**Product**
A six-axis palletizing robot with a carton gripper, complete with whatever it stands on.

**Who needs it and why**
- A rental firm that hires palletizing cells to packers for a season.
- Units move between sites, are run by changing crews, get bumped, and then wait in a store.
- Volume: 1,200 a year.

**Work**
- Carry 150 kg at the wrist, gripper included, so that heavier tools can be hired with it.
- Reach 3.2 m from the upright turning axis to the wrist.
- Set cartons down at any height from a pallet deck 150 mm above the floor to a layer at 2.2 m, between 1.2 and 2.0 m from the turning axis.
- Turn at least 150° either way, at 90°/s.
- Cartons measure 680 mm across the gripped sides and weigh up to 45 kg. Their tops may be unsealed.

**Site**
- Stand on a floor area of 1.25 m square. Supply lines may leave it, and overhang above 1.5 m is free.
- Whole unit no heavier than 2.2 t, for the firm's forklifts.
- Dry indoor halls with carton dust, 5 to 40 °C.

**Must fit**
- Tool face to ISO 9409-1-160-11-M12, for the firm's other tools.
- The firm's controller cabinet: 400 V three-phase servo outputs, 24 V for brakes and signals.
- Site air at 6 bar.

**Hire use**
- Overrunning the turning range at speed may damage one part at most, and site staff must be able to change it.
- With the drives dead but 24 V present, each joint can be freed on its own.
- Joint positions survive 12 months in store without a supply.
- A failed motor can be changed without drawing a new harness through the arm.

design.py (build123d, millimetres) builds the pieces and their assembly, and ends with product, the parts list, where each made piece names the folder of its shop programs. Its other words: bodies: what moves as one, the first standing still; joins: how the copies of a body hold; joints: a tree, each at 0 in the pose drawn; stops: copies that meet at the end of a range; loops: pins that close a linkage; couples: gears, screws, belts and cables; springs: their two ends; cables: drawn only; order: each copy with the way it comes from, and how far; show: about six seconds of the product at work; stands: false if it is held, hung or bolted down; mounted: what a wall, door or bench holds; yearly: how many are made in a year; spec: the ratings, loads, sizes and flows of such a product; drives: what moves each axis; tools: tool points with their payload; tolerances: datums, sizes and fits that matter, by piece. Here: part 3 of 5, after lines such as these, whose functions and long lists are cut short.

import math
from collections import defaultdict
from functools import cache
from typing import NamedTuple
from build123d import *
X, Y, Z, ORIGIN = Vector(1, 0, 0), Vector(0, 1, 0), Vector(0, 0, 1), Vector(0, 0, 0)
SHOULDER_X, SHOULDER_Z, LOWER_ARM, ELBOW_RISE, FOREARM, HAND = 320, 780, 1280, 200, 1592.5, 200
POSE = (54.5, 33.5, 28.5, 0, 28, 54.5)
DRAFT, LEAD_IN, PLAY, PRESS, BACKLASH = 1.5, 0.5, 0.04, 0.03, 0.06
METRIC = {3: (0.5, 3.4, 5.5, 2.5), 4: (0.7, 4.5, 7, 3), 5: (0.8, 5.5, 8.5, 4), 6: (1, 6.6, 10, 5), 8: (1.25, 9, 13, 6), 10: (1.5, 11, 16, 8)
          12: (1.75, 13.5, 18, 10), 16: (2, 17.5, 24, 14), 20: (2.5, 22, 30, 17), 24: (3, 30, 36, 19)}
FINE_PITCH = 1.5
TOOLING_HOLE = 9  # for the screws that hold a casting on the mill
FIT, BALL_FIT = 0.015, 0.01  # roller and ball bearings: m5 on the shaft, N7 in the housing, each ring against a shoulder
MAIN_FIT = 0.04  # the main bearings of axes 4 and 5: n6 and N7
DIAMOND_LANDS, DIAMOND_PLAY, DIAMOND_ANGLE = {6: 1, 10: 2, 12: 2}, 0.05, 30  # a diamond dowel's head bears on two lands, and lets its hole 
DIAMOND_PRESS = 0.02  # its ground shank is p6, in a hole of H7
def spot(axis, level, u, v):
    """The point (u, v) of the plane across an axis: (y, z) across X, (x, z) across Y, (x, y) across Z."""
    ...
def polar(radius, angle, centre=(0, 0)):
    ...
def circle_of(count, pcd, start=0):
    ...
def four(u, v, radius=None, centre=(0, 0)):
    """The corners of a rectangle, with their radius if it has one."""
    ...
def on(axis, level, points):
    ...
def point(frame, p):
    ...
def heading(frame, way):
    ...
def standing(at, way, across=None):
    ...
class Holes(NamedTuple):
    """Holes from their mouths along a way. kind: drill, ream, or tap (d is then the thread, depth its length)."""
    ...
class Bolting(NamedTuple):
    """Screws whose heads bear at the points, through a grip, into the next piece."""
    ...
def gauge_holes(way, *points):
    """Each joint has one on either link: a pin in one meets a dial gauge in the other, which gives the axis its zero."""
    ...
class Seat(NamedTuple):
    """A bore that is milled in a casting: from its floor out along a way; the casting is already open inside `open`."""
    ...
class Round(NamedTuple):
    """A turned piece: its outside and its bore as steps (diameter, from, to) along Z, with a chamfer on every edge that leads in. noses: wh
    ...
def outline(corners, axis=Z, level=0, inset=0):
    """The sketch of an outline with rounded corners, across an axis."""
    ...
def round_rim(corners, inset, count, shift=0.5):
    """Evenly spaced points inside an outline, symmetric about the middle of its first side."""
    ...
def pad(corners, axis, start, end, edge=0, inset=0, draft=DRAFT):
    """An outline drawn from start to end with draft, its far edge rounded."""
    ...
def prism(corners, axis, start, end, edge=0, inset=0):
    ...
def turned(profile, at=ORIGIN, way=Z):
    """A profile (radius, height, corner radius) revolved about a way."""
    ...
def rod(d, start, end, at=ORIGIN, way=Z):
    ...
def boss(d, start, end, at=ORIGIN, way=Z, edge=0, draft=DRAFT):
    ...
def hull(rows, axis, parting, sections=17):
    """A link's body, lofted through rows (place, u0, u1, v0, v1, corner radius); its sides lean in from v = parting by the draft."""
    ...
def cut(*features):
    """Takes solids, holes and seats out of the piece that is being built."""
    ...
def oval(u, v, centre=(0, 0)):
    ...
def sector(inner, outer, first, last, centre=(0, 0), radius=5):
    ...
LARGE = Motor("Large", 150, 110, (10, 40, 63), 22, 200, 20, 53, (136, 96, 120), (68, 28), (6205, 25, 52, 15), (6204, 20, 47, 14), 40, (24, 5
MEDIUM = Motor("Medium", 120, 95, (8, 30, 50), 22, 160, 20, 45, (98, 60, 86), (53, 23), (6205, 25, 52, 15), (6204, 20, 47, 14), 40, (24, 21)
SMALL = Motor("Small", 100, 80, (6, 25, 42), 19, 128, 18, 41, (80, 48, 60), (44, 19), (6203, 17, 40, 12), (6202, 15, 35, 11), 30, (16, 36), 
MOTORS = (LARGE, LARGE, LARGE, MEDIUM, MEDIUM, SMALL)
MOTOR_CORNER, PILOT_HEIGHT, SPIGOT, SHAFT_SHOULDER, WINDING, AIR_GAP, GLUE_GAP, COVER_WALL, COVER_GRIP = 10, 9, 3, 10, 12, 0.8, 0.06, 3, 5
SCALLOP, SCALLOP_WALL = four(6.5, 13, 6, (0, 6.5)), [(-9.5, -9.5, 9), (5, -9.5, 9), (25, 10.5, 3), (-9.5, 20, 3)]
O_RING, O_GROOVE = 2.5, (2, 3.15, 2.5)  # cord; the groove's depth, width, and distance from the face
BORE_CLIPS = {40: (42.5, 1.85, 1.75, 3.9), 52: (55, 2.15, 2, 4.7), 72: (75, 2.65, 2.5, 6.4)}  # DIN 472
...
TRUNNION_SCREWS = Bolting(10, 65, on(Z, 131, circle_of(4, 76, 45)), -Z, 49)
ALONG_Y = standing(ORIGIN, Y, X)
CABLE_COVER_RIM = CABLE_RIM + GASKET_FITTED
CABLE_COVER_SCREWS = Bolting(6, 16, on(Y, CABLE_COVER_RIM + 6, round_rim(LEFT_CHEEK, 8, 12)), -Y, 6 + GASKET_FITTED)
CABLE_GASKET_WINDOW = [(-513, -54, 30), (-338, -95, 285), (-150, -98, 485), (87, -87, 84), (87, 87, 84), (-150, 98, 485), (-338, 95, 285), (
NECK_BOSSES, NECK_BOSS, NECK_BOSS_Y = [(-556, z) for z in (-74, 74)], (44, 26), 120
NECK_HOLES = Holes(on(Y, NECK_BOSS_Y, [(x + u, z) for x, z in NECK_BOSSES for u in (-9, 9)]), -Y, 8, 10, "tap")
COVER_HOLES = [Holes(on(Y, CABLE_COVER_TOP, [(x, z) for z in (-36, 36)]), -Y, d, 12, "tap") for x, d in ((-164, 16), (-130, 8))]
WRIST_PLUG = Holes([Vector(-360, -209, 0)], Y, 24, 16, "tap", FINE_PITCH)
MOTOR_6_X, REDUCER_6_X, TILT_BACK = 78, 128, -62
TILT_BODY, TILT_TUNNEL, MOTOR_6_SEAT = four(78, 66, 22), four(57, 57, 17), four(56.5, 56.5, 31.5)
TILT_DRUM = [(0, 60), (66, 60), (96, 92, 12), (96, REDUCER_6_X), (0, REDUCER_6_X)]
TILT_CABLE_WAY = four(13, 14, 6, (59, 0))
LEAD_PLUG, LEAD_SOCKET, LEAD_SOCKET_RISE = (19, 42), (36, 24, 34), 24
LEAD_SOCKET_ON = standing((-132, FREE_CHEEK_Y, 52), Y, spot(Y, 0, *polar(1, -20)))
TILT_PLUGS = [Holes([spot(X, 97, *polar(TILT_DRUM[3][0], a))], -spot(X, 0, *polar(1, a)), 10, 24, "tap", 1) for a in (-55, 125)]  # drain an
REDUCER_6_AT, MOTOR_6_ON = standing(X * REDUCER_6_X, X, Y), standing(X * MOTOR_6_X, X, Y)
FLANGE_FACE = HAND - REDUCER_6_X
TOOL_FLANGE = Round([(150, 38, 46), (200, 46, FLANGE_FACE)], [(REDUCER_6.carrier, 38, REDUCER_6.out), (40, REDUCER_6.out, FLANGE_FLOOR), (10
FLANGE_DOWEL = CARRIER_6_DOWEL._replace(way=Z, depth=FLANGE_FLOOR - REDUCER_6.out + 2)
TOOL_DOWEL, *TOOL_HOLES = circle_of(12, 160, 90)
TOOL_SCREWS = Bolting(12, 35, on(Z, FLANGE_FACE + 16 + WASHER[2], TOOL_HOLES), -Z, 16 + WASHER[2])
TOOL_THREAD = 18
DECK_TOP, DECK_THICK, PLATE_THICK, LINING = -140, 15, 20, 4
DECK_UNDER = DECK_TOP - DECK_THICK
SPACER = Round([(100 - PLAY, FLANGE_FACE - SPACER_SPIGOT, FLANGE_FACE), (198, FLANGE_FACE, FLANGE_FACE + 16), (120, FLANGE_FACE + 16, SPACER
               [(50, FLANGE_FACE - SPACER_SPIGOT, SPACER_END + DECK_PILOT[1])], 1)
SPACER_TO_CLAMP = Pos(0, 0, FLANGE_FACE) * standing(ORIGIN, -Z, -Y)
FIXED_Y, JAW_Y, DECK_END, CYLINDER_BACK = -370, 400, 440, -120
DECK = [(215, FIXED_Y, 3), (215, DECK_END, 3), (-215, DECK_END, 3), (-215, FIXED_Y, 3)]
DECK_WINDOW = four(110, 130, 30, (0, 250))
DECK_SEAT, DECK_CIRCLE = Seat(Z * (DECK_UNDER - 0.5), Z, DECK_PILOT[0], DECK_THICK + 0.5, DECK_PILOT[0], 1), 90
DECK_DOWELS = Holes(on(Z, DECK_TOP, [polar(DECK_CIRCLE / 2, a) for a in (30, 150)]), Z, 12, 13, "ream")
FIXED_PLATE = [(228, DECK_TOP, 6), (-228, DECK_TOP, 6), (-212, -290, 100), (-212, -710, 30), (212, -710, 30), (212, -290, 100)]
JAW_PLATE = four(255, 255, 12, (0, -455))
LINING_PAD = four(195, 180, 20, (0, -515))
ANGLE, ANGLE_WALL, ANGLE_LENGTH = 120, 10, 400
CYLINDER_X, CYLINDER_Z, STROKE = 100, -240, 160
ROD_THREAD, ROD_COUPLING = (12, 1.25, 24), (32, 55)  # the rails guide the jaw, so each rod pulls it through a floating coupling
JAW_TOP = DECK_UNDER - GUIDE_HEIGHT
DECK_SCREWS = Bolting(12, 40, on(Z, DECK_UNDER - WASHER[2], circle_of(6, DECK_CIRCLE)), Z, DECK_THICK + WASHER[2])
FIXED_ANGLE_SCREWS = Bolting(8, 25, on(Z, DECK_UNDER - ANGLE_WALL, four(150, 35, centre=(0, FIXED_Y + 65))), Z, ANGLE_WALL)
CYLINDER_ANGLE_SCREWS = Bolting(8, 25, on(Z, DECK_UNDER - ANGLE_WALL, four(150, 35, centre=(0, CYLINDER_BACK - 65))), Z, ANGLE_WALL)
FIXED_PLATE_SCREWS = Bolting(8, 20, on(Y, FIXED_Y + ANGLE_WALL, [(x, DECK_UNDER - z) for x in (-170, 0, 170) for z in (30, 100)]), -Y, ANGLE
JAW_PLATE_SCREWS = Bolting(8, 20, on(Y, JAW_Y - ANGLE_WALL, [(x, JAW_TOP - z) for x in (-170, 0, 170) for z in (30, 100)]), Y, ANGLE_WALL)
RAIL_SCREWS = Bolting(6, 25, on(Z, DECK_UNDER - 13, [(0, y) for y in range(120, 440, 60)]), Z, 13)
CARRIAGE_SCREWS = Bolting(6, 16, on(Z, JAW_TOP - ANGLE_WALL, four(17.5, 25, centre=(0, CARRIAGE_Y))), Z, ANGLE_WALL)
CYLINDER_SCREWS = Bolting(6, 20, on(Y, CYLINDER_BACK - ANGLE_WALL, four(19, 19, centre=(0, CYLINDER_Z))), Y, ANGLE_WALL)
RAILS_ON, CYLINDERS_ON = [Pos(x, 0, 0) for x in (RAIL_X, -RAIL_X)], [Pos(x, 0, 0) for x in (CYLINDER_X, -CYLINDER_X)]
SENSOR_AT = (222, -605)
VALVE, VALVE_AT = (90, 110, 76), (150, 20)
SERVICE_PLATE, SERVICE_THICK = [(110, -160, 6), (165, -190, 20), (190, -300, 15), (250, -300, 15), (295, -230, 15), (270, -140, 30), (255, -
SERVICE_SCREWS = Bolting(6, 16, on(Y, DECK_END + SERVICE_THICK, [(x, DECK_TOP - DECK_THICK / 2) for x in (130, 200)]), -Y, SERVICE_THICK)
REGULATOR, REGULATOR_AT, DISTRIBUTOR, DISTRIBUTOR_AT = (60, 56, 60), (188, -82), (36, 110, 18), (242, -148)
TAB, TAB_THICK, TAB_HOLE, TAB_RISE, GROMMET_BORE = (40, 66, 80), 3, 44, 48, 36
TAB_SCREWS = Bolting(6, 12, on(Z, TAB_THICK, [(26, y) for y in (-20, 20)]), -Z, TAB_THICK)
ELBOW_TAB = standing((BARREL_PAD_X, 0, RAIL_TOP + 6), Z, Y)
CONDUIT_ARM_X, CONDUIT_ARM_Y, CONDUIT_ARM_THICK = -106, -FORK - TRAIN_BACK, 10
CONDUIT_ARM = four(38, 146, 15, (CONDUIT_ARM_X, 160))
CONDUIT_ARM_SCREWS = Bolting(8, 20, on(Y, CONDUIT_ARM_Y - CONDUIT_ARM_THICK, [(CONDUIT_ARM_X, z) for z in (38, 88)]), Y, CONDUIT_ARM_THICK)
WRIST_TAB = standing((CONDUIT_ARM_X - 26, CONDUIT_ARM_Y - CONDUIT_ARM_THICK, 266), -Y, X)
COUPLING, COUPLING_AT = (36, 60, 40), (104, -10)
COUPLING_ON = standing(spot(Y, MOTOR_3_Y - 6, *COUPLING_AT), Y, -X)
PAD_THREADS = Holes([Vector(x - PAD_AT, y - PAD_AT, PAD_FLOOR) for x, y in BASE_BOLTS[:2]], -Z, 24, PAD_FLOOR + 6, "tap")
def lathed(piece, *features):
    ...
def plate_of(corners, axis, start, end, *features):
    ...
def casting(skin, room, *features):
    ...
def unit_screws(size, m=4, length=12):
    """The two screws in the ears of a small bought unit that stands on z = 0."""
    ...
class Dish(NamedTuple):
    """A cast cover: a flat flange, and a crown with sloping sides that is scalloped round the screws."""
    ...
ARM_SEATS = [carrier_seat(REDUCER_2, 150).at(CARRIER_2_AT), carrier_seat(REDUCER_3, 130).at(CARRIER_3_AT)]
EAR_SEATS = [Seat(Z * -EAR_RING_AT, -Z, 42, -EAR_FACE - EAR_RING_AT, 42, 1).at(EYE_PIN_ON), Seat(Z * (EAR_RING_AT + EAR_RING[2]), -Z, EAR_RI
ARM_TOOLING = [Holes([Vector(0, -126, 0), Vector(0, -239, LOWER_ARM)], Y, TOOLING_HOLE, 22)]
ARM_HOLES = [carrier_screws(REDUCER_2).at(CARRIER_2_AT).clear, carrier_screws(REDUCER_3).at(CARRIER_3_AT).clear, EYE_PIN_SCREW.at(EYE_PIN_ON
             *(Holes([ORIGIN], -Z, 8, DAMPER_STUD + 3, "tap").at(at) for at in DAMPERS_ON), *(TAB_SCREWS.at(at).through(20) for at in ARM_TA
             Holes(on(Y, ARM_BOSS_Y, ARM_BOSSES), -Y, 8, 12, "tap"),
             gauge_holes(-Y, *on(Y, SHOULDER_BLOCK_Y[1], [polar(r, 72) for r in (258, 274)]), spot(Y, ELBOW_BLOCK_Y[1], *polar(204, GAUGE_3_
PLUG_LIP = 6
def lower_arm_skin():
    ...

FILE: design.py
@cache
def lower_arm_room():
    with BuildPart() as room:
        add(hull(ARM_ROOM_ROWS, Z, ARM_PARTING))
        cut(pad(BLOCK_RIB, Y, *BLOCK_RIB_Y, draft=25))
        add(pad(sector(*SHOULDER_BLOCK, radius=28), Y, BLOCK_RIB_Y[1] - 2, BLOCK_FOOT_Y, 5, 6, 8))  # the block's foot is cored out
        add([turned(HUB_RECESS, way=Y), turned(HEAD_RECESS, BELOW_ELBOW, Y)])
        for end, hub in ((ARM_NECK_Y[0], 284), (ARM_NECK_Y[2], 496)):
            add(prism(ARM_NECK, Y, ARM_NECK_Y[1], end, 16) - rod(hub, ARM_OUTSIDE, 0, BELOW_ELBOW, Y))
        add(prism(ARM_PASSAGE, Z, 1000, LOWER_ARM - 60))
        add([prism(oval(*ARM_WINDOW, at), Y, -175, -145) for at in ARM_WINDOWS])
        add(prism(oval(*FRONT_WINDOW, FRONT_WINDOW_AT), X, 180, 215))
    return room.part


def eye_slot():
    with BuildPart() as slot:
        add([prism(EYE_SLOT, Y, -EYE_SLOT_HALF, EYE_SLOT_HALF), rod(EAR_CORE, 0, 90, way=Y)])
    return Pos(spot(Y, TRUNNION.Y, *EYE_AT)) * Rot(0, -BALANCER_TILT, 0) * slot.part


def plug_seats():
    return [*(prism(oval(*ARM_WINDOW, at), Y, WINDOW_SEAT, -145, inset=-PLUG_LIP - 1) for at in ARM_WINDOWS), prism(oval(*FRONT_WINDOW, FRONT_WINDOW_AT), X, FRONT_SEAT, 215, inset=-PLUG_LIP - 1)]


def make_lower_arm():
    return casting(lower_arm_skin(), lower_arm_room(), eye_slot(), *plug_seats(), *ARM_SEATS, *EAR_SEATS, *ARM_TOOLING, *ARM_HOLES)


def plug_skin(size):
    with BuildPart() as plug:
        add(pad(oval(*size), Z, 0, 3, 1.5, -PLUG_LIP, 5))
        add(pad(oval(*size), Z, 0, -8, inset=-0.3, draft=2))
    return plug.part


def plug_room(size):
    return pad(oval(*size), Z, -8, 0, inset=3, draft=2)


def make_side_plug():
    return casting(plug_skin(ARM_WINDOW), plug_room(ARM_WINDOW))


def make_front_plug():
    return casting(plug_skin(FRONT_WINDOW), plug_room(FRONT_WINDOW))


def make_harness_bracket():
    foot, width, height = TAB
    t = TAB_THICK
    with BuildPart() as bracket:
        extrude(outline([(foot, 0), (foot, t), (t, t, t), (t, height), (0, height), (0, 0, 2 * t)], Y), width / 2, both=True)
        fillet(bracket.edges().filter_by(Axis.X).group_by(Axis.Z)[-1], 20)
        cut(rod(TAB_HOLE, 0, t, Z * TAB_RISE, X), TAB_SCREWS.clear)
    return bracket.part


# Balancer

BALANCER_SEAT = Seat(Z * (SPRING_SEAT - 1), Z, GUIDE_D, BALANCER_FRONT - SPRING_SEAT + 1, GUIDE_D, 1)
BALANCER_VENTS = [Holes(on(Z, 370, circle_of(4, 170)), -Z, 7, 26)]
BALANCER_HOLES = [LID_SCREWS.tapped, GUIDE_SCREWS.through(25)]


def balancer_skin(stock=0):
    shoulder, end = JOURNAL_ENDS
    r = JOURNAL_D / 2
    tip = [(r + stock * 0.6, end)] if stock else [(r, end - JOURNAL_LEAD), (r - JOURNAL_LEAD, end)]
    with BuildPart() as housing:
        add(turned(BALANCER_SKIN))
        for way in (Y, -Y):
            split(bisect_by=Plane(way * BALANCER_FLATS, z_dir=-way))
        for way in (Y, -Y):
            add(turned([(0, 120), (44, 120), (42, shoulder + stock), (r + stock, shoulder + stock), *tip, (0, end)], way=way))
    return housing.part


def balancer_room():
    with BuildPart() as room:
        add(turned(BALANCER_ROOM))
        add([boss(40, 120, 160, way=way, edge=5, draft=15) for way in (Y, -Y)])  # the journals' roots are cored out
    return room.part


def make_balancer_housing():
    return casting(balancer_skin(), balancer_room(), BALANCER_SEAT, *BALANCER_VENTS, *BALANCER_HOLES)


def make_balancer_cover():
    return plate_of(BALANCER_LID, Z, BALANCER_BACK - BALANCER_LID_THICK, BALANCER_BACK, LID_SCREWS.clear, LID_PLUG)


LID_PLUG = Holes([Z * (BALANCER_BACK - BALANCER_LID_THICK)], Z, 24, BALANCER_LID_THICK + 4, "tap", FINE_PITCH)  # for the press tool that holds the springs
BRACKET_SEATS = [Seat(Z * JOURNAL_SEAL[2], -Z, *JOURNAL_SEAL[1:], BUSH[1], LEAD_IN), Seat(Z * (BRACKET_WIDTH + 1), -Z, BUSH[1], BRACKET_WIDTH + 1, BUSH[1])]

ROD_THREADS = [Holes([Z * ROD_ENDS[0]], Z, 20, 42, "tap"), Holes([Z * ROD_ENDS[1]], -Z, EYE_STUD[0], 34, "tap", EYE_STUD[1])]
EYE_THREAD = ROD_THREADS[1]._replace(way=Z)
GREASE_HOLE = Holes([X * EYE[3][0]], -X, 6, 15, "tap")  # it meets the groove round the bearing's outer ring
ROD_TAPER = [(ROD_D / 2, ROD_ENDS[1] - ROD_LEAD[1]), (ROD_D / 2 - ROD_LEAD[0], ROD_ENDS[1])]
EYE_SEATS = [Seat(Y * (EYE_WIDTH / 2 + 1), -Y, 64, EYE_WIDTH + 1, 0), Seat(Y * (EYE_BEARING[2] / 2), -Y, EYE_BEARING[1] - FIT, (EYE_WIDTH + EYE_BEARING[2]) / 2, 64, 1)]


def make_trunnion_bracket():
    return casting(prism(BRACKET, Z, 0, BRACKET_WIDTH), *BRACKET_SEATS, boss(BUSH[1] + 2, BRACKET_WIDTH, BRACKET_WIDTH - 2, draft=45), BRACKET_SCREWS.clear)


def make_guide_tube():
    return lathed(GUIDE, GUIDE_SCREWS.clear)


def make_piston():
    return lathed(PISTON)


def make_piston_rod():
    back, front = ROD_ENDS
    with BuildPart() as bar:
        revolve(outline([(0, back), (ROD_D / 2, back), *ROD_TAPER, (0, front)], Y), Axis.Z)
        cut(*(prism(four(5, ROD_D / 2, centre=(side * (ROD_FLATS[0] / 2 + 5), 0)), Z, front - ROD_FLATS[1], front) for side in (1, -1)), *ROD_THREADS)
    return bar.part


def make_rod_eye():
    return plate_of(EYE, Y, -EYE_WIDTH / 2, EYE_WIDTH / 2, *EYE_SEATS, rod(CIRCLIP_GROOVE[0], EYE_RING_END, EYE_RING_END + CIRCLIP_GROOVE[1], way=-Y), EYE_THREAD, GREASE_HOLE)


def make_eye_pin():
    return lathed(EYE_PIN, EYE_PIN_SCREW.clear)


def make_eye_spacer():
    return lathed(EYE_SPACER)


EYE_IN_FRAME = point(Pos(SHOULDER_X, 0, SHOULDER_Z) * Rot(0, POSE[1], 0), spot(Y, TRUNNION.Y, *EYE_AT))
BALANCER_LENGTH = (EYE_IN_FRAME - TRUNNION).length
SPRING_FITTED = SPRING_SEAT - BALANCER_LENGTH - SPRING_FACE


def coil(name):
    outside, wire, *_ = SPRINGS[name]
    return lathed(Round([(outside, 0, SPRING_FITTED)], [(outside - 2 * wire, 0, SPRING_FITTED)], 0))


def make_outer_spring():
    return coil("Outer spring")


def make_middle_spring():
    return coil("Middle spring")


def make_inner_spring():
    return coil("Inner spring")




def geared(blank, gear, *features):
    with BuildPart() as wheel:
        revolve(blank.section(), Axis.Z)
        space = extrude(gear.gap(), gear.end - gear.start, dir=Z, mode=Mode.PRIVATE)
        with PolarLocations(0, gear.teeth):
            add(space, mode=Mode.SUBTRACT)
        cut(*features)
    return wheel.part


def hub_keyway(d, start, end):
    width, height, depth = KEYS[d]
    return prism([(0, -width / 2), (d / 2 + height - depth + 0.3, -width / 2), (d / 2 + height - depth + 0.3, width / 2), (0, width / 2)], Z, start, end)


def shaft_keyway(d, middle, length):
    return prism(oval(KEYS[d][0], length, (0, middle)), X, d / 2 - KEYS[d][2], d / 2 + 1)


CROSS_HOLE = Holes([Vector(CROSS_PIN[1] / 2, 0, CROSS_PIN[2])], -X, CROSS_PIN[0], CROSS_PIN[1] + 1, "ream")
AXLE_HOLES = [AXLE_SCREW.tapped, Holes([Z * AXLE_END], -Z, AXLE_KEY, 34)]


def make_axis_1_pinion():
    return geared(PINION_1_BLANK, PINION_1, hub_keyway(LARGE.end[0], SHAFT_SHOULDER, PINION_1.end))


def make_centre_gear():
    return geared(CENTRE_BLANK, CENTRE_GEAR, CENTRE_SCREWS.clear, CENTRE_DOWEL)


def make_wrist_pinion():
    return geared(PINION_BLANK, PINION, CROSS_HOLE)


def make_input_wheel():
    return geared(INPUT_WHEEL_BLANK, INPUT_WHEEL, hub_keyway(INPUT_SEAT, INPUT_WHEEL.start, INPUT_HUB_END))


def make_input_shaft():
    return geared(INPUT_BLANK, INPUT_PINION, shaft_keyway(INPUT_SEAT, INPUT_KEY_AT, SHORT_KEY))


def make_idler_wheel():
    return geared(WHEEL_BLANK, WHEEL, hub_keyway(IDLER_SEAT, IDLER.end, WHEEL.end))


def make_idler_shaft():
    return geared(IDLER_BLANK, IDLER, shaft_keyway(IDLER_SEAT, IDLER_KEY_AT, SHORT_KEY))


def make_idler_axle():
    return lathed(AXLE_BLANK, rod(NEEDLES[1], *AXLE_RACE) - rod(NEEDLES[0], *AXLE_RACE, X * ECCENTRIC), prism(hexagon(AXLE_KEY + 0.1), Z, *AXLE_SOCKET), *AXLE_HOLES)


SPINDLE_TO_TRAIN = TRAIN_4.inverse() * Pos(ON_AXIS_4) * ALONG_X
GEAR_4_HOLES = SLEEVE_SCREWS.at(SPINDLE_TO_TRAIN).clear._replace(depth=15)
SLEEVE_HOLES = Holes([p + Z * 15 for p in SLEEVE_SCREWS.points], Z, METRIC[12][1], SLEEVE_SCREWS.grip - 15)
GEAR_5_HOLES = [GEAR_5_SCREWS.clear, GEAR_5_DOWELS._replace(way=Z, depth=GEAR_5_SCREWS.grip)]


def make_axis_4_gear():
    return geared(GEAR_4_BLANK, OUTPUT, GEAR_4_HOLES)


def make_axis_5_gear():
    return geared(GEAR_5_BLANK, OUTPUT, *GEAR_5_HOLES)


class Train(NamedTuple):
    """A spur train in its link: its frame, the angles of its three stages, and the outline of its case."""

    frame: Location
    angles: tuple
    turn: float
    corners: list
    axis: Vector

    def level(self, z):
        return point(self.frame, Z * z).dot(self.axis)

    @property
    def idler(self):
        return self.frame * Pos(*train_axes(self.angles)[0])

    @property
    def axle(self):
        return self.idler * Rot(0, 0, self.angles[0] + 90) * Pos(-ECCENTRIC, 0)

    @property
    def input(self):
        return self.frame * Pos(*train_axes(self.angles)[1])

    @property
    def motor(self):
        return self.frame * Pos(*train_axes(self.angles)[2]) * Rot(0, 0, self.turn)

    @property
    def screws(self):
        return Bolting(6, 20, on(self.axis, self.level(TRAIN_SPLIT + 8), round_rim(self.corners, 7, 10)), -heading(self.frame, Z), 8)

    def dowels(self, side):
        return Holes(on(self.axis, self.level(TRAIN_SPLIT), round_rim(self.corners, 6.5, 2, 0.4)), heading(self.frame, Z * side), DOWEL[0], DOWEL[1] / 2 + 1, "ream")

    @property
    def cover(self):
        return Dish(self.corners, self.axis, self.level(TRAIN_SPLIT), self.level(TRAIN_BACK), 5, 16, 8, self.screws)

    @property
    def seats(self):
        return [Seat(Z * (TRAIN_FLOOR - AXLE_SEAT), Z, AXLE_D, AXLE_SEAT, 0, 1).at(self.axle), Seat(Z * (TRAIN_FLOOR - INPUT_BEARING[2]), Z, INPUT_BEARING[1] - FIT, INPUT_BEARING[2], 0, 1).at(self.input),
                Seat(-Z, Z, MEDIUM.pilot, TRAIN_FLOOR + 1, MEDIUM.pilot).at(self.motor)]

    @property
    def cover_seats(self):
        floor = INPUT_CONE + INPUT_BEARING[2] + INPUT_SHIM[2]
        return [Seat(Z * AXLE_END, -Z, AXLE_D, AXLE_SEAT, 0, 1).at(self.axle), Seat(Z * floor, -Z, INPUT_BEARING[1] + 2 * FIT, floor - TRAIN_ROOF, 0, 1).at(self.input)]

    def room(self):
        return pad(self.corners, self.axis, self.level(TRAIN_SPLIT + 4), self.level(TRAIN_FLOOR), 2, TRAIN_RIM, 1)


SPUR_4, SPUR_5 = Train(TRAIN_4, TRAIN_4_ANGLES, 0, GEAR_CASE_4, X), Train(TRAIN_5, TRAIN_5_ANGLES, MOTOR_5_TURN, RIGHT_CHEEK, Y)
TUBE_SEATS = [Seat(Z * (TRAIN_BACK + 1), -Z, 58, 25, 58).at(TRAIN_4), Seat(Z * 92, -Z, TUBE_SEAL[1], 9, 58, 1).at(TRAIN_4)]
ELBOW_COVER_HOLES = [SPUR_4.screws.clear, SPUR_4.dowels(1), AXLE_SCREW.at(SPUR_4.axle).clear, GEAR_CASE_PLUGS]
WRIST_COVER_HOLES = [SPUR_5.screws.clear, SPUR_5.dowels(1), AXLE_SCREW.at(SPUR_5.axle).clear, CONDUIT_ARM_SCREWS.tapped, WRIST_PLUG]


def gear_cover_room(train):
    with BuildPart() as room:
        add(train.cover.room())
        cut(train.axle * boss(52, TRAIN_BACK, TRAIN_ROOF, draft=3), train.input * boss(60, TRAIN_BACK, TRAIN_ROOF, draft=3))
        if train is SPUR_4:
            cut(TRAIN_4 * boss(94, TRAIN_BACK, 83, draft=3), *(boss(38, 0, 13, p, X, draft=3) for p in GEAR_CASE_PLUGS.points))
        else:
            cut(*(boss(22, CONDUIT_ARM_THICK, CONDUIT_ARM_THICK + 23, p, Y, draft=3) for p in CONDUIT_ARM_SCREWS.points), boss(40, 0, 13, WRIST_PLUG.points[0], Y, draft=3))
    return room.part


def make_elbow_gear_cover():
    return casting(SPUR_4.cover.skin(), gear_cover_room(SPUR_4), *SPUR_4.cover_seats, *TUBE_SEATS, *ELBOW_COVER_HOLES)


def make_wrist_gear_cover():
    return casting(SPUR_5.cover.skin(), gear_cover_room(SPUR_5), *SPUR_5.cover_seats, *WRIST_COVER_HOLES)


# Elbow housing and axis 4

MOTOR_3_PAD, MOTOR_4_PAD = four(78, 78, 17), four(63, 63, 12, tuple(SPUR_4.motor.position)[1:])
ELBOW_SEATS = [case_seat(REDUCER_3, 225).at(REDUCER_3_AT), Seat(Z * 31, -Z, LARGE.pilot, 31, LARGE.pilot, 1).at(MOTOR_3_ON), *SPUR_4.seats,
               Seat(ON_AXIS_4 + X * 190, X, SPINDLE_SEAL[1], 15, 200, 1), Seat(ON_AXIS_4 + X * 175, X, 206, 15, 184),
               Seat(ON_AXIS_4 + X * FRONT_BEARING_X, X, SPINDLE_BEARING[1] - MAIN_FIT, 32, 176, 1), Seat(ON_AXIS_4 + X * (REAR_BEARING_X + 32), -X, SPINDLE_BEARING[1] - MAIN_FIT, 36, 176, 1)]
GEAR_CASE_TOOLING = Holes(on(X, GEAR_CASE_FRONT, [(295, 240), (160, 290)]), -X, 10, 17, "tap")  # plugged afterwards
ELBOW_TOOLING = [GEAR_CASE_TOOLING, Holes(on(Y, SYNC_EAR_Y[1], [polar(188, (a + b) / 2) for _, _, a, b in SYNC_EARS]), -Y, TOOLING_HOLE, 22)]
ELBOW_HOLES = [case_screws(REDUCER_3).at(REDUCER_3_AT).tapped, motor_screws(LARGE).at(MOTOR_3_ON).tapped, motor_screws(MEDIUM).at(SPUR_4.motor).tapped,
               SPUR_4.screws.tapped, SPUR_4.dowels(-1), LOAD_HOLES, TAB_SCREWS.at(ELBOW_TAB).tapped, unit_screws(COUPLING).at(COUPLING_ON).tapped, ELBOW_PLUGS, *CLIP_HOLES,
               gauge_holes(-spot(Y, 0, *polar(1, GAUGE_3_ANGLE)), spot(Y, -133, *polar(ELBOW_DRUM[1][0], GAUGE_3_ANGLE))), gauge_holes(-Y, (165, BARREL[4][0], ELBOW_RISE))]


@cache
def elbow_skin():
    with BuildPart() as housing:
        add(turned(BARREL, ON_AXIS_4, X))
        add(turned(ELBOW_DRUM, way=Y))
        add(pad(GEAR_CASE_4, X, SPUR_4.level(TRAIN_SPLIT), GEAR_CASE_FRONT, 10))
        add([pad(rail, Z, 280, RAIL_TOP, 3, draft=3) for rail in BARREL_RAILS])
        add(pad(BARREL_PAD, Z, 280, RAIL_TOP + 6, 3, draft=3))
        add(pad(MOTOR_4_PAD, X, GEAR_CASE_FRONT - 1, TRAIN_4_X))
        add([SPUR_4.axle * boss(48, 10, -3, edge=3, draft=10), SPUR_4.input * boss(62, 10, 1, edge=3, draft=10)])  # they close the seats behind them
        add(prism(MOTOR_3_PAD, Y, MOTOR_3_Y - 15, MOTOR_3_Y))
        add([prism(sector(*lug), Y, *ELBOW_LUG_Y) for lug in ELBOW_LUGS] + [prism(sector(*ear, radius=8), Y, *SYNC_EAR_Y) for ear in SYNC_EARS])
        add(prism(EAR_WEB, Y, SYNC_EAR_Y[0] + 2, SYNC_EAR_Y[1] - 2))
        add([prism(sector(LUG_ROOT, *lug[1:]), Y, ELBOW_FACE + 1, ELBOW_LUG_Y[1]) for lug in ELBOW_LUGS])
    return housing.part


@cache
def elbow_room():
    with BuildPart() as room:
        add(turned(BARREL_ROOM, ON_AXIS_4, X))
        cut(boss(REDUCER_3.body + 2 * SEAT_WALL, ELBOW_FACE, ELBOW_SEATS[0].floor.Y + SEAT_WALL, way=Y, edge=SEAT_WALL, draft=0))
        add([turned(ELBOW_ROOM, way=Y), SPUR_4.room()])
    return room.part


def make_elbow_housing():
    return casting(elbow_skin(), elbow_room(), *ELBOW_SEATS, SPUR_4.motor * pilot_chamfer(MEDIUM), *ELBOW_TOOLING, *ELBOW_HOLES)


def make_spindle():
    return lathed(SPINDLE, FOREARM_SCREWS.clear, SLEEVE_SCREWS.tapped)


def make_preload_sleeve():
    return lathed(SLEEVE, o_ring_groove(SLEEVE_SPIGOT, SLEEVE_GROOVE), SLEEVE_HOLES)


def make_cable_tube():
    return lathed(TUBE_4, o_ring_groove(TUBE_HEAD, TUBE_GROOVE))


FOREARM_SEAT = Seat(X * (FOREARM_START + 5), -X, 140, 5, 130, 1)
FOREARM_TOOLING = [Holes(on(X, 224, circle_of(2, 104)), X, TOOLING_HOLE, 14)]
FOREARM_HOLES = [FOREARM_SCREWS.at(ALONG_X).tapped, Holes(WRIST_SCREWS.tapped.points, -X, METRIC[10][1], WRIST_SCREWS.grip), HATCH_SCREWS.through(17), WRIST_DOWELS,
                 gauge_holes(-Y, (222, FOREARM_SKIN[3][0], 0))]


@cache
def forearm_skin():
    with BuildPart() as tube:
        add(turned(FOREARM_SKIN, way=X))
        add(pad(oval(*HATCH, (HATCH_X, 0)), Y, 60, HATCH_Y, inset=-8, draft=8))
        add(boss(44, 80, 93, X * FOREARM_BOSS_X, Y, 2, 10))
    return tube.part


def key_flutes():
    """Flutes in the cuff, for the heads and the key of the wrist's screws."""
    return [rod(20, 0, 100, p, -X) for p in WRIST_SCREWS.points]


@cache
def forearm_room():
    with BuildPart() as room:
        add(turned(FOREARM_ROOM, way=X))
        add(prism(oval(HATCH[0] - 40, HATCH[1] - 24, (HATCH_X, 0)), Y, 50, HATCH_Y + 1))
    return room.part


def make_forearm():
    return casting(forearm_skin(), forearm_room(), *key_flutes(), FOREARM_SEAT, *FOREARM_TOOLING, *FOREARM_HOLES)


def make_forearm_hatch():
    return plate_of(oval(*HATCH, (HATCH_X, 0)), Y, HATCH_Y, HATCH_Y + HATCH_THICK, HATCH_SCREWS.clear)


# Wrist

MOTOR_5_X = round(SPUR_5.motor.position.X)
MOTOR_5_POCKET = [(*c, 17) for c in ((-159, 0), (-247, 88), (MOTOR_5_X - 8, 88), (MOTOR_5_X - 96, 0), (MOTOR_5_X - 8, -88), (-247, -88))]
WRIST_SEATS = [*SPUR_5.seats,
               *(Seat(way * TILT_BEARING_Y, way, TILT_BEARING[1] - MAIN_FIT, end - TILT_BEARING_Y, 112, 1) for way, end in ((Y, OUTER_SEAL_Y), (-Y, TILT_RING_END))),
               *(Seat(way * (FORK_BOSS - 1), way, TILT_SEAL[1], TILT_BEARING_Y - FORK_BOSS + 1, TILT_SEAL[1], 1) for way in (Y, -Y))]
WRIST_TOOLING = Holes(on(Y, -FORK, [(76, z) for z in (-92, 92)]), -Y, 10, 24, "tap")  # plugged, they are the drains of gearbox 5
WRIST_HOLES = [WRIST_SCREWS.at(Pos(-FOREARM, 0, 0)).through(30), motor_screws(MEDIUM).at(SPUR_5.motor).tapped, SPUR_5.screws.tapped, SPUR_5.dowels(-1), CABLE_COVER_SCREWS.tapped,
               WRIST_DOWELS.at(Pos(-FOREARM, 0, 0))._replace(way=X), NECK_HOLES, unit_screws(LEAD_SOCKET).at(LEAD_SOCKET_ON).tapped, gauge_holes(-X, (LEFT_CHEEK[3][0], 110, 0))]


@cache
def wrist_skin():
    with BuildPart() as housing:
        add(hull(WRIST_ROWS, X, 0))
        add(turned(WRIST_FLANGE, way=X))
        add(prism(LEFT_CHEEK, Y, CABLE_RIM, 60))
        add([pad(oval(*NECK_BOSS, at), Y, 80, NECK_BOSS_Y, 2, draft=4) for at in NECK_BOSSES])
        add(prism(RIGHT_CHEEK, Y, SPUR_5.level(TRAIN_SPLIT), -FORK, 8))
        cut(prism(CROTCH, Y, -FORK, FORK))
        add([boss(166, FORK, FORK_BOSS, way=way, edge=4, draft=15) for way in (Y, -Y)])
    return housing.part


@cache
def wrist_room():
    with BuildPart() as room:
        add(pad(LEFT_CHEEK, Y, CABLE_RIM + 4, CABLE_FLOOR, 3, 15, 1))
        cut(pad(FREE_CHEEK, Y, CABLE_FLOOR - 1, FREE_CHEEK_Y, draft=30))
        cut(boss(LEFT_HUB, CABLE_FLOOR - 1, OUTER_SEAL_Y, way=Y, draft=5))
        add(hull(WRIST_ROOM_ROWS, X, 0))
        add(rod(140, WRIST_START - 1, -870, way=X))
        add(prism(MOTOR_5_POCKET, Y, -FORK, CABLE_RIM - 2))
        add(SPUR_5.room())
    return room.part


def make_wrist_housing():
    return casting(wrist_skin(), wrist_room(), *WRIST_SEATS, SPUR_5.motor * pilot_chamfer(MEDIUM), WRIST_TOOLING, *WRIST_HOLES)

CABLE_COVER = Dish(LEFT_CHEEK, Y, CABLE_COVER_RIM, CABLE_COVER_TOP, 42, 10, 5, CABLE_COVER_SCREWS._replace(grip=6))


def cable_cover_room():
    with BuildPart() as room:
        add(CABLE_COVER.room())
        cut(*(pad(oval(66, 30, (-151, z)), Y, CABLE_COVER_TOP, CABLE_COVER_TOP - 24, draft=3) for z in (-36, 36)))
    return room.part


def make_wrist_cable_cover():
    return casting(CABLE_COVER.skin(), cable_cover_room(), CABLE_COVER_SCREWS.clear, *COVER_HOLES)


def make_cable_cover_gasket():
    ends = CABLE_RIM, CABLE_RIM + GASKET
    return plate_of(LEFT_CHEEK, Y, *ends, prism(CABLE_GASKET_WINDOW, Y, *ends), CABLE_COVER_SCREWS.clear)


TILT_SEATS = [case_seat(REDUCER_6, 70).at(REDUCER_6_AT), Seat(-Z, Z, SMALL.pilot, 16, SMALL.pilot).at(MOTOR_6_ON), Seat(Y * 55, Y, 50, 27, 50, 1), Seat(Y * -77, -Y, 50, 5, 0, 1)]
TILT_TOOLING = [Holes(on(X, REDUCER_6_X + 3, circle_of(2, 171, 90)), -X, 7, 58)]
TILT_HOLES = [case_screws(REDUCER_6).at(REDUCER_6_AT).tapped, motor_screws(SMALL).at(MOTOR_6_ON).tapped, GEAR_5_SCREWS.at(TRAIN_5).through(28), TRUNNION_SCREWS.at(ALONG_Y).through(28),
              GEAR_5_DOWELS.at(TRAIN_5), *TILT_PLUGS, gauge_holes(-Y, (116, TILT_DRUM[3][0], 0))]


@cache
def tilt_skin():
    with BuildPart() as housing:
        add(prism(TILT_BODY, X, 96, TILT_BACK, 5))
        add(turned(TILT_DRUM, way=X))
        add([boss(112, 66, TILT_HALF, way=way, draft=10) for way in (Y, -Y)])
    return housing.part


@cache
def tilt_room():
    with BuildPart() as room:
        add(prism(TILT_TUNNEL, X, TILT_BACK - 1, MOTOR_6_X - 3))
        add(prism(MOTOR_6_SEAT, X, 0, MOTOR_6_X))
        add(prism(TILT_CABLE_WAY, X, TILT_BACK - 1, 0))
    return room.part


def make_tilt_housing():
    return casting(tilt_skin(), tilt_room(), *TILT_SEATS, MOTOR_6_ON * pilot_chamfer(SMALL), *TILT_TOOLING, *TILT_HOLES)


CONDUIT_ARM_THREADS = TAB_SCREWS.at(WRIST_TAB).through(CONDUIT_ARM_THICK + 2)


def make_conduit_arm():
    return plate_of(CONDUIT_ARM, Y, CONDUIT_ARM_Y - CONDUIT_ARM_THICK, CONDUIT_ARM_Y, CONDUIT_ARM_SCREWS.clear, CONDUIT_ARM_THREADS)


def make_tilt_trunnion():
    return lathed(TILT_TRUNNION, TRUNNION_SCREWS.clear)


TOOL_FLANGE_HOLES = [carrier_screws(REDUCER_6).clear, TOOL_SCREWS.through(TOOL_THREAD), Holes([spot(Z, FLANGE_FACE, *TOOL_DOWEL)], -Z, 12, 13, "ream"),
                     FLANGE_DOWEL, gauge_holes(-X, (TOOL_FLANGE.outside[1][0] / 2, 0, 59))]
SPACER_HOLES = [Holes(TOOL_SCREWS.tapped.points, Z, METRIC[12][1], 16), Holes([spot(Z, FLANGE_FACE, *TOOL_DOWEL)], Z, 12, 17, "ream"), DECK_SCREWS.at(SPACER_TO_CLAMP).tapped, DECK_DOWELS.at(SPACER_TO_CLAMP)]


def make_tool_flange():
    return lathed(TOOL_FLANGE, *TOOL_FLANGE_HOLES)


# Motors


def o_ring_groove(d, start):
    return turned([(d / 2 - O_GROOVE[0], start), (d / 2 + 1, start), (d / 2 + 1, start + O_GROOVE[1]), (d / 2 - O_GROOVE[0], start + O_GROOVE[1])])


def bore_of(piece):
    bore = piece.contour(True)
    return turned([(0, bore[0][1]), *bore, (0, bore[-1][1])])


def motor_flange(m):
    with BuildPart() as flange:
        revolve(flange_round(m).section(), Axis.Z)
        add(pad(four(m.width / 2, m.width / 2, MOTOR_CORNER), Z, 0, -m.flange, draft=2))
        cut(bore_of(flange_round(m)), o_ring_groove(m.pilot, O_GROOVE[2]), clip_grooves(m)[0], motor_screws(m).clear, tie_bolts(m).tapped)
    return flange.part


def motor_housing(m):
    front, back, _, _ = marks(m)
    return plate_of(fluted(m), Z, back, front, bore_of(Round([], [(m.stator[0], back, front)])), *(rod(TIE_CHANNEL, back, front, Vector(*p)) for p in four(*m.tie)))


def shield_holes(m):
    return [tie_bolts(m).clear._replace(depth=m.shield), motor_cover_screws(m).tapped, brake_screws(m).clear, resolver_screws(m).tapped, lead_hole(m)]


def motor_shield(m):
    with BuildPart() as shield:
        revolve(shield_round(m).section(), Axis.Z)
        add(pad(octagon(m), Z, marks(m)[2], marks(m)[1], draft=2))
        cut(bore_of(shield_round(m)), *shield_holes(m))
    return shield.part


def at_cover_screws(m, corners):
    return [[(p.X + u * math.copysign(1, p.X), p.Y + v * math.copysign(1, p.Y), r) for u, v, r in corners] for p in motor_cover_screws(m).points]


def motor_cover_skin(m):
    with BuildPart() as cover:
        add(pad(octagon(m), Z, *marks(m)[2:], 4))
        cut(*(pad(scallop, Z, marks(m)[3], marks(m)[2] - COVER_GRIP) for scallop in at_cover_screws(m, SCALLOP)))
    return cover.part


def motor_cover_room(m):
    _, _, rim, end = marks(m)
    with BuildPart() as room:
        add(pad(octagon(m), Z, rim, end + COVER_WALL, 2, COVER_WALL))
        cut(*(pad(wall, Z, end, rim) for wall in at_cover_screws(m, SCALLOP_WALL)))
        cut(pad(four(5, 13, 1.5, (plug_seat(m).X - 2, 0)), Z, end, rim))
    return room.part


def motor_cover_holes(m):
    return [motor_cover_screws(m).clear, Holes([plug_seat(m)], -X, PLUG_THREAD, PLUG_STUD + 3, "tap", FINE_PITCH)]


def motor_cover(m):
    return casting(motor_cover_skin(m), motor_cover_room(m), *motor_cover_holes(m))


def motor_shaft(m):
    return lathed(shaft_round(m), clip_grooves(m)[1], *(shaft_keyway(*key) for key in keyways(m)), *([CROSS_HOLE] if m is MEDIUM else []))


def make_large_motor_flange():
    return motor_flange(LARGE)


def make_large_motor_housing():
    return motor_housing(LARGE)


def make_large_motor_shield():
    return motor_shield(LARGE)


def make_large_motor_cover():
    return motor_cover(LARGE)


def make_large_motor_shaft():
    return motor_shaft(LARGE)


def make_medium_motor_flange():
    return motor_flange(MEDIUM)


def make_medium_motor_housing():
    return motor_housing(MEDIUM)


def make_medium_motor_shield():
    return motor_shield(MEDIUM)


def make_medium_motor_cover():
    return motor_cover(MEDIUM)


def make_medium_motor_shaft():
    return motor_shaft(MEDIUM)


def make_small_motor_flange():
    return motor_flange(SMALL)


def make_small_motor_housing():
    return motor_housing(SMALL)


def make_small_motor_shield():
    return motor_shield(SMALL)


def make_small_motor_cover():
    return motor_cover(SMALL)


def make_small_motor_shaft():
    return motor_shaft(SMALL)


# Carton clamp

VALVE_ON = Pos(*VALVE_AT, DECK_TOP)
REGULATOR_ON, DISTRIBUTOR_ON = (standing(spot(Y, DECK_END, *at), -Y, X) for at in (REGULATOR_AT, DISTRIBUTOR_AT))
DECK_HOLES = [DECK_SCREWS.clear, FIXED_ANGLE_SCREWS.through(18), CYLINDER_ANGLE_SCREWS.through(18), *(RAIL_SCREWS.at(at).through(17) for at in RAILS_ON),
              unit_screws(VALVE).at(VALVE_ON).through(17), SERVICE_SCREWS.tapped, DECK_DOWELS._replace(way=-Z, depth=DECK_THICK + 1)]
ROD_HOLES = Holes(on(Y, JAW_Y - ANGLE_WALL, [(x, CYLINDER_Z) for x in (CYLINDER_X, -CYLINDER_X)]), Y, ROD_THREAD[0], ANGLE_WALL + 3, "tap", ROD_THREAD[1])
# corner of each angle (y, z), the way its flat leg points, and its holes
ANGLES = {"Fixed angle": ((FIXED_Y, DECK_UNDER), 1, [FIXED_ANGLE_SCREWS.clear, FIXED_PLATE_SCREWS.clear]),
          "Cylinder angle": ((CYLINDER_BACK, DECK_UNDER), -1, [CYLINDER_ANGLE_SCREWS.clear, *(CYLINDER_SCREWS.at(at).clear for at in CYLINDERS_ON)]),
          "Jaw angle": ((JAW_Y, JAW_TOP), -1, [JAW_PLATE_SCREWS.clear, *(CARRIAGE_SCREWS.at(at).clear for at in RAILS_ON), ROD_HOLES])}
JAW_HOLES = [JAW_PLATE_SCREWS.through(12), Holes([p + Y * ANGLE_WALL for p in ROD_HOLES.points], Y, 14, PLATE_THICK), Holes([spot(Y, JAW_Y, *SENSOR_AT)], Y, 18, PLATE_THICK + 2, "tap", 1)]
SERVICE_HOLES = [unit_screws(REGULATOR, length=8).at(REGULATOR_ON).through(6), unit_screws(DISTRIBUTOR, length=8).at(DISTRIBUTOR_ON).through(6)]


def angle_section(name):
    (y, z), side, _ = ANGLES[name]
    return [(y + side * u, z - v, *r) for u, v, *r in ((0, 0), (ANGLE, 0), (ANGLE, ANGLE_WALL), (ANGLE_WALL, ANGLE_WALL, 8), (ANGLE_WALL, ANGLE), (0, ANGLE))]


def angle(name):
    return plate_of(angle_section(name), X, -ANGLE_LENGTH / 2, ANGLE_LENGTH / 2, *ANGLES[name][2])


def make_fixed_angle():
    return angle("Fixed angle")


def make_cylinder_angle():
    return angle("Cylinder angle")


def make_jaw_angle():
    return angle("Jaw angle")


def make_tool_spacer():
    return lathed(SPACER, *SPACER_HOLES)


def make_clamp_deck():
    return plate_of(DECK, Z, DECK_UNDER, DECK_TOP, prism(DECK_WINDOW, Z, DECK_UNDER, DECK_TOP), DECK_SEAT, *DECK_HOLES)


def make_fixed_plate():
    return plate_of(FIXED_PLATE, Y, FIXED_Y - PLATE_THICK, FIXED_Y, FIXED_PLATE_SCREWS.through(12))


def make_jaw_plate():
    return plate_of(JAW_PLATE, Y, JAW_Y, JAW_Y + PLATE_THICK, *JAW_HOLES)


def make_friction_pad():
    return plate_of(LINING_PAD, Y, 0, LINING)


def make_service_plate():
    return plate_of(SERVICE_PLATE, Y, DECK_END, DECK_END + SERVICE_THICK, SERVICE_SCREWS.clear, *SERVICE_HOLES)


# Bought parts; rolling elements, cycloid discs and the insides of units aren't drawn


def hexagon(across):
    return circle_of(6, across / math.cos(math.radians(30)))


def make_screw(m, length):
    _, _, head, key = METRIC[m]
    with BuildPart() as screw:
        revolve(Round([(m, -length, 0), (head, 0, m)], chamfer=min(m / 10, 0.6)).section(), Axis.Z)
        cut(prism(hexagon(key), Z, 0.45 * m, m))
    return screw.part


def make_base_bolt():
    with BuildPart() as bolt:
        revolve(Round([(24, -100, 0), (34, 0, 1)]).section(), Axis.Z)
        extrude(outline(hexagon(36), Z, 0.5), 14.5, dir=Z)
    return bolt.part


def make_ring(bore, outside, width):
    return lathed(Round([(outside, 0, width)], [(bore, 0, width)], 0.3))


def make_shim(bore, outside, thick):
    return lathed(Round([(outside - 0.1, 0, thick)], [(bore + 0.1, 0, thick)], 0))


def make_wave_washer(outside):
    """Drawn at its free height."""
    waves, strip, free, _ = WAVES[outside]
    rise = (free - strip) / 2
    rims = [Edge.make_spline([Vector(*polar(d / 2, a), rise + polar(rise, waves * a)[0]) for a in range(0, 360, 15)], periodic=True) for d in (outside - 8, outside - 1)]
    with BuildPart() as washer:
        add(Solid.extrude(Face.make_surface_from_curves(*rims), Z * strip))
    return washer.part


def make_earth_lug():
    with BuildPart() as lug:
        extrude(outline(oval(26, 15, (-5.5, 0))), EARTH_SCREW.grip, dir=Z)
        add(rod(6, -24, -12, Z * -1.5, X))
        cut(rod(8.4, 0, EARTH_SCREW.grip))
    return lug.part


def make_seat_resin():
    return casting(rod(PAD_SEAT_D, PAD_FLOOR, PAD_HEIGHT), rod(GUIDE_PIN[0] + 2, PAD_FLOOR, PAD_HEIGHT), *(rod(PAD_THREADS.d + 2, 0, SEAT_RESIN, p) for p in PAD_THREADS.points))


def make_duct_ferrule():
    rim = four(DUCT[0] / 2, DUCT[1] / 2, 4)
    with BuildPart() as ferrule:
        add([prism(rim, Z, 0, 3, 1), prism(rim, Z, 0, -FERRULE_DEPTH, inset=DUCT[2])])
        cut(prism(rim, Z, -FERRULE_DEPTH, 3, inset=DUCT[2] + 1.5), prism(four(5, 0.25, centre=(-DUCT[0] / 2, 0)), Z, -FERRULE_DEPTH, 3))
        cut(rod(METRIC[3][1], -DUCT[1], DUCT[1], Vector(DUCT_SCREW_X - DUCT[0] / 2, 0, -DUCT_SCREW_END), Y))
    return ferrule.part


def make_circlip(d):
    """The eyes for the pliers are left off"""
    groove, _, thick, breadth = {**BORE_CLIPS, **SHAFT_CLIPS}[d]
    bore = groove - 2 * breadth - PLAY if d in BORE_CLIPS else groove + PLAY
    return lathed(Round([(bore + 2 * breadth, 0, thick)], [(bore, 0, thick)], 0), prism(four(d / 14, 10, centre=(0, -bore / 2)), Z, 0, thick))


def make_grease_nipple():
    with BuildPart() as nipple:
        extrude(outline(hexagon(7)), 3, dir=Z)
        add(rod(6, -6, 0))
        cut(boss(5, 3, 1.5, draft=45))
    return nipple.part


def make_pin(d, length):
    return lathed(Round([(d, 0, length)], chamfer=d / 10))


def make_diamond_pin(d, length):
    """A round shank, and a head that is relieved to two lands on Y."""
    neck, land, slope = length / 2 - LEAD_IN, DIAMOND_LANDS[d], math.tan(math.radians(DIAMOND_ANGLE))
    tip = (math.sqrt((d - DIAMOND_PLAY) ** 2 - land**2) + land / slope) / 2
    relief = rod(2 * d, neck, length) - prism([(tip * slope, 0), (0, tip), (-tip * slope, 0), (0, -tip)], Z, neck, length)
    return lathed(Round([(d + DIAMOND_PRESS, 0, neck), (d - DIAMOND_PLAY, neck, length)], chamfer=d / 10), relief)


def make_grub(d, length, key):
    return lathed(Round([(d, -length, 0)]), prism(hexagon(key), Z, -min(length / 2, 6), 0))


def make_stud(d, length):
    return lathed(Round([(d, -length, 0)]))


def make_key(width, height, length):
    return plate_of(oval(width, length), X, 0, height)


def make_ball_ring(bore, outside, width, inner):
    split_d = bore + 0.32 * (outside - bore)
    return make_ring(bore, split_d, width) if inner else make_ring(split_d + 0.2, outside, width)


def make_main_ball_ring(bore, outside, width, inner):
    """The balls and their cage are a band in the outer ring."""
    band, rim = bore + 0.32 * (outside - bore) + 0.2, bore + 0.7 * (outside - bore)
    return make_ball_ring(bore, outside, width, True) if inner else lathed(Round([(outside, 0, width)], [(rim, 0, 4), (band, 4, width - 4), (rim, width - 4, width)], 1))


def make_taper_ring(bore, outside, width, inner):
    """The cup's back is z = 0, the cone's back z = width."""
    small, large = (bore + 0.45 * (outside - bore)) / 2, (bore + 0.75 * (outside - bore)) / 2
    cone = [(bore / 2, 1.5), (small - 0.05, 1.5), (large - 0.05, width - 3), (large - 0.05, width), (bore / 2 + 1, width), (bore / 2, width - 1)]
    cup = [(small, 0), (outside / 2 - 1, 0), (outside / 2, 1), (outside / 2, width - 3), (large, width - 3), (small, 1.5)]
    with BuildPart() as ring:
        revolve(outline(cone if inner else cup, Y), Axis.Z)
    return ring.part


def make_seal(bore, outside, width):
    r, big, t = bore / 2, outside / 2, min(2, round((outside - bore) / 6, 1))
    with BuildPart() as seal:
        revolve(outline([(r + t / 2, 0), (big, 0), (big, width), (big - t, width), (big - t, t), (r + t + 0.5, t), (r + t + 0.5, width - 1), (r, width - 1), (r, width - 1 - t)], Y), Axis.Z)
    return seal.part


def make_cap(d, width):
    return lathed(Round([(d, 0, width)], [(0, 0, 2), (d - 4, 2, width)]))


def make_o_ring(bore):
    with BuildPart() as ring:
        Torus((bore + O_RING) / 2, O_RING / 2)
    return ring.part


def make_grommet():
    return lathed(Round([(54, -5, 0), (TAB_HOLE, 0, TAB_THICK), (54, TAB_THICK, TAB_THICK + 5)], [(GROMMET_BORE, -5, TAB_THICK + 5)], 1))


def make_damper():
    with BuildPart() as damper:
        revolve(outline([(0, -DAMPER_STUD), (4, -DAMPER_STUD), (4, 0), (DAMPER[0] / 2, 0), (DAMPER[0] / 2, DAMPER[1], 4), (0, DAMPER[1])], Y), Axis.Z)
    return damper.part


def stack_ends(m):
    front = -m.flange - SPIGOT - WINDING - 2
    return front - m.stator[2], front


def make_stator(m):
    (outside, bore, _), (back, front) = m.stator, stack_ends(m)
    return lathed(Round([(outside - 6, back - WINDING, back), (outside - GLUE_GAP, back, front), (outside - 6, front, front + WINDING)],
                        [(bore + 4, back - WINDING, back), (bore, back, front), (bore + 4, front, front + WINDING)], 1))


def make_rotor(m):
    return lathed(Round([(m.stator[1] - 2 * AIR_GAP, *stack_ends(m))], [(rotor_seat(m) + GLUE_GAP, *stack_ends(m))]))


def make_brake(m):
    z, d, hub = marks(m)[1] + SPIGOT, m.stator[0] - 4, m.hub + 12
    disc = z + m.brake - 14
    return lathed(Round([(d, z, z + m.brake)], [(hub, z, disc - 0.2), (d - 20, disc - 0.2, disc + 7.2), (hub, disc + 7.2, z + m.brake)], 0),
                  brake_screws(m).tapped, prism(four(7, LEAD_WAY / 2, centre=(d / 2, 0)), Z, z, z + m.brake))


def make_brake_disc(m):
    """The disc slides on its hub's splines as the motor warms, and the two are drawn as one"""
    z, hub = marks(m)[1] + SPIGOT, m.hub + 11
    disc = z + m.brake - 14
    return lathed(Round([(hub, z + 2, disc), (m.stator[0] - 25, disc, disc + 7), (hub, disc + 7, z + m.brake)], [(m.hub - PRESS, z + 2, z + m.brake)]), hub_keyway(m.hub, z, z + m.brake))


def make_resolver(m):
    z = marks(m)[2]
    with BuildPart() as resolver:
        add(rod(RESOLVER_D - PLAY, z - RESOLVER_LENGTH, z + 1.8))
        add(prism(oval(14, m.rear[2] + 19), Z, z - 3, z))
        cut(rod(RESOLVER_ROTOR + 0.6, z - RESOLVER_LENGTH, z + 2), resolver_screws(m).clear)
    return resolver.part


def make_resolver_rotor(m):
    z = marks(m)[2]
    return lathed(Round([(RESOLVER_ROTOR, z - 18, z)], [(RESOLVER_BORE + GLUE_GAP, z - 18, z)]))


def make_motor_plug(mouth, reach):
    with BuildPart() as plug:
        revolve(Round([(PLUG_THREAD, -PLUG_STUD, 0), (27, 0, 25)], chamfer=1).section(), Axis.Z)
        add(rod(mouth, 0, reach, Z * PLUG_RISE, X))
    return plug.part


def make_reducer_case(r):
    (flange, thick), race = r.flange, r.carrier + 16
    return lathed(Round([(r.body - PLAY, -r.back, 0), (flange, 0, thick), (r.body - 2, thick, r.out - 10)],
                        [(r.carrier + 0.1, -r.back, -15.05), (race + 0.1, -15.05, 15.05), (r.carrier + 0.1, 15.05, r.out - 10)], 1), o_ring_groove(r.body, -10), case_screws(r).clear)


def motor_gap(r):
    """From a reducer's seat back to its motor's face."""
    return {2: MOTOR_2_Y - CHEEK_Y, 3: MOTOR_3_Y - ELBOW_FACE, 6: REDUCER_6_X - MOTOR_6_X}[r.axis]


def make_reducer_carrier(r):
    d, back = r.carrier - PLAY, 2 - r.back
    if r is REDUCER_1:
        bore = [(r.input[0] + 0.1, back, -10.05), (r.input[0] + 16.1, -10.05, 10.05), (r.input[0] + 0.1, 10.05, 60.1), (SLEEVE_BORE, 60.1, r.out)]
    else:
        bore = [(r.input[0] + 1, back, r.input[1] - motor_gap(r) + 1), (0, r.input[1] - motor_gap(r) + 1, r.out)]
    return lathed(Round([(d, back, -15), (r.carrier + 16, -15, 15), (d, 15, r.out)], bore, 1), carrier_screws(r).tapped, *[CARRIER_6_DOWEL] * (r is REDUCER_6))


def make_reducer_input(r):
    d, length = r.input
    if r is REDUCER_1:
        return lathed(Round([(d - PLAY, SLEEVE_TOP, -10), (d + 16, -10, 10), (d - PLAY, 10, 60)], [(SLEEVE_BORE, SLEEVE_TOP, 60)]), CENTRE_SCREWS.tapped, CENTRE_DOWEL._replace(way=Z))
    shaft, end = MOTORS[r.axis - 1].end
    return lathed(Round([(d, SHAFT_SHOULDER, end + 8), (shaft + 4, end + 8, length - 20), (d, length - 20, length)], [(shaft - PRESS, SHAFT_SHOULDER, end + 2), (0, end + 2, length)]),
                  hub_keyway(shaft, SHAFT_SHOULDER, end))


def make_socket(d):
    """A panel socket, with the floor cable's plug on it; the panel's outside is z = 0."""
    return lathed(Round([(d, -SOCKET_ENDS[0], 0), (d + 12, 0, 5), (d + 2, 5, 16), (d + 8, 16, 36), (d - 2, 36, 56), (d - 12, 56, SOCKET_ENDS[1])], chamfer=1))


def make_lock_nut(d):
    return plate_of(hexagon(d + 6), Z, 0, SOCKET_NUT, rod(d, 0, SOCKET_NUT))
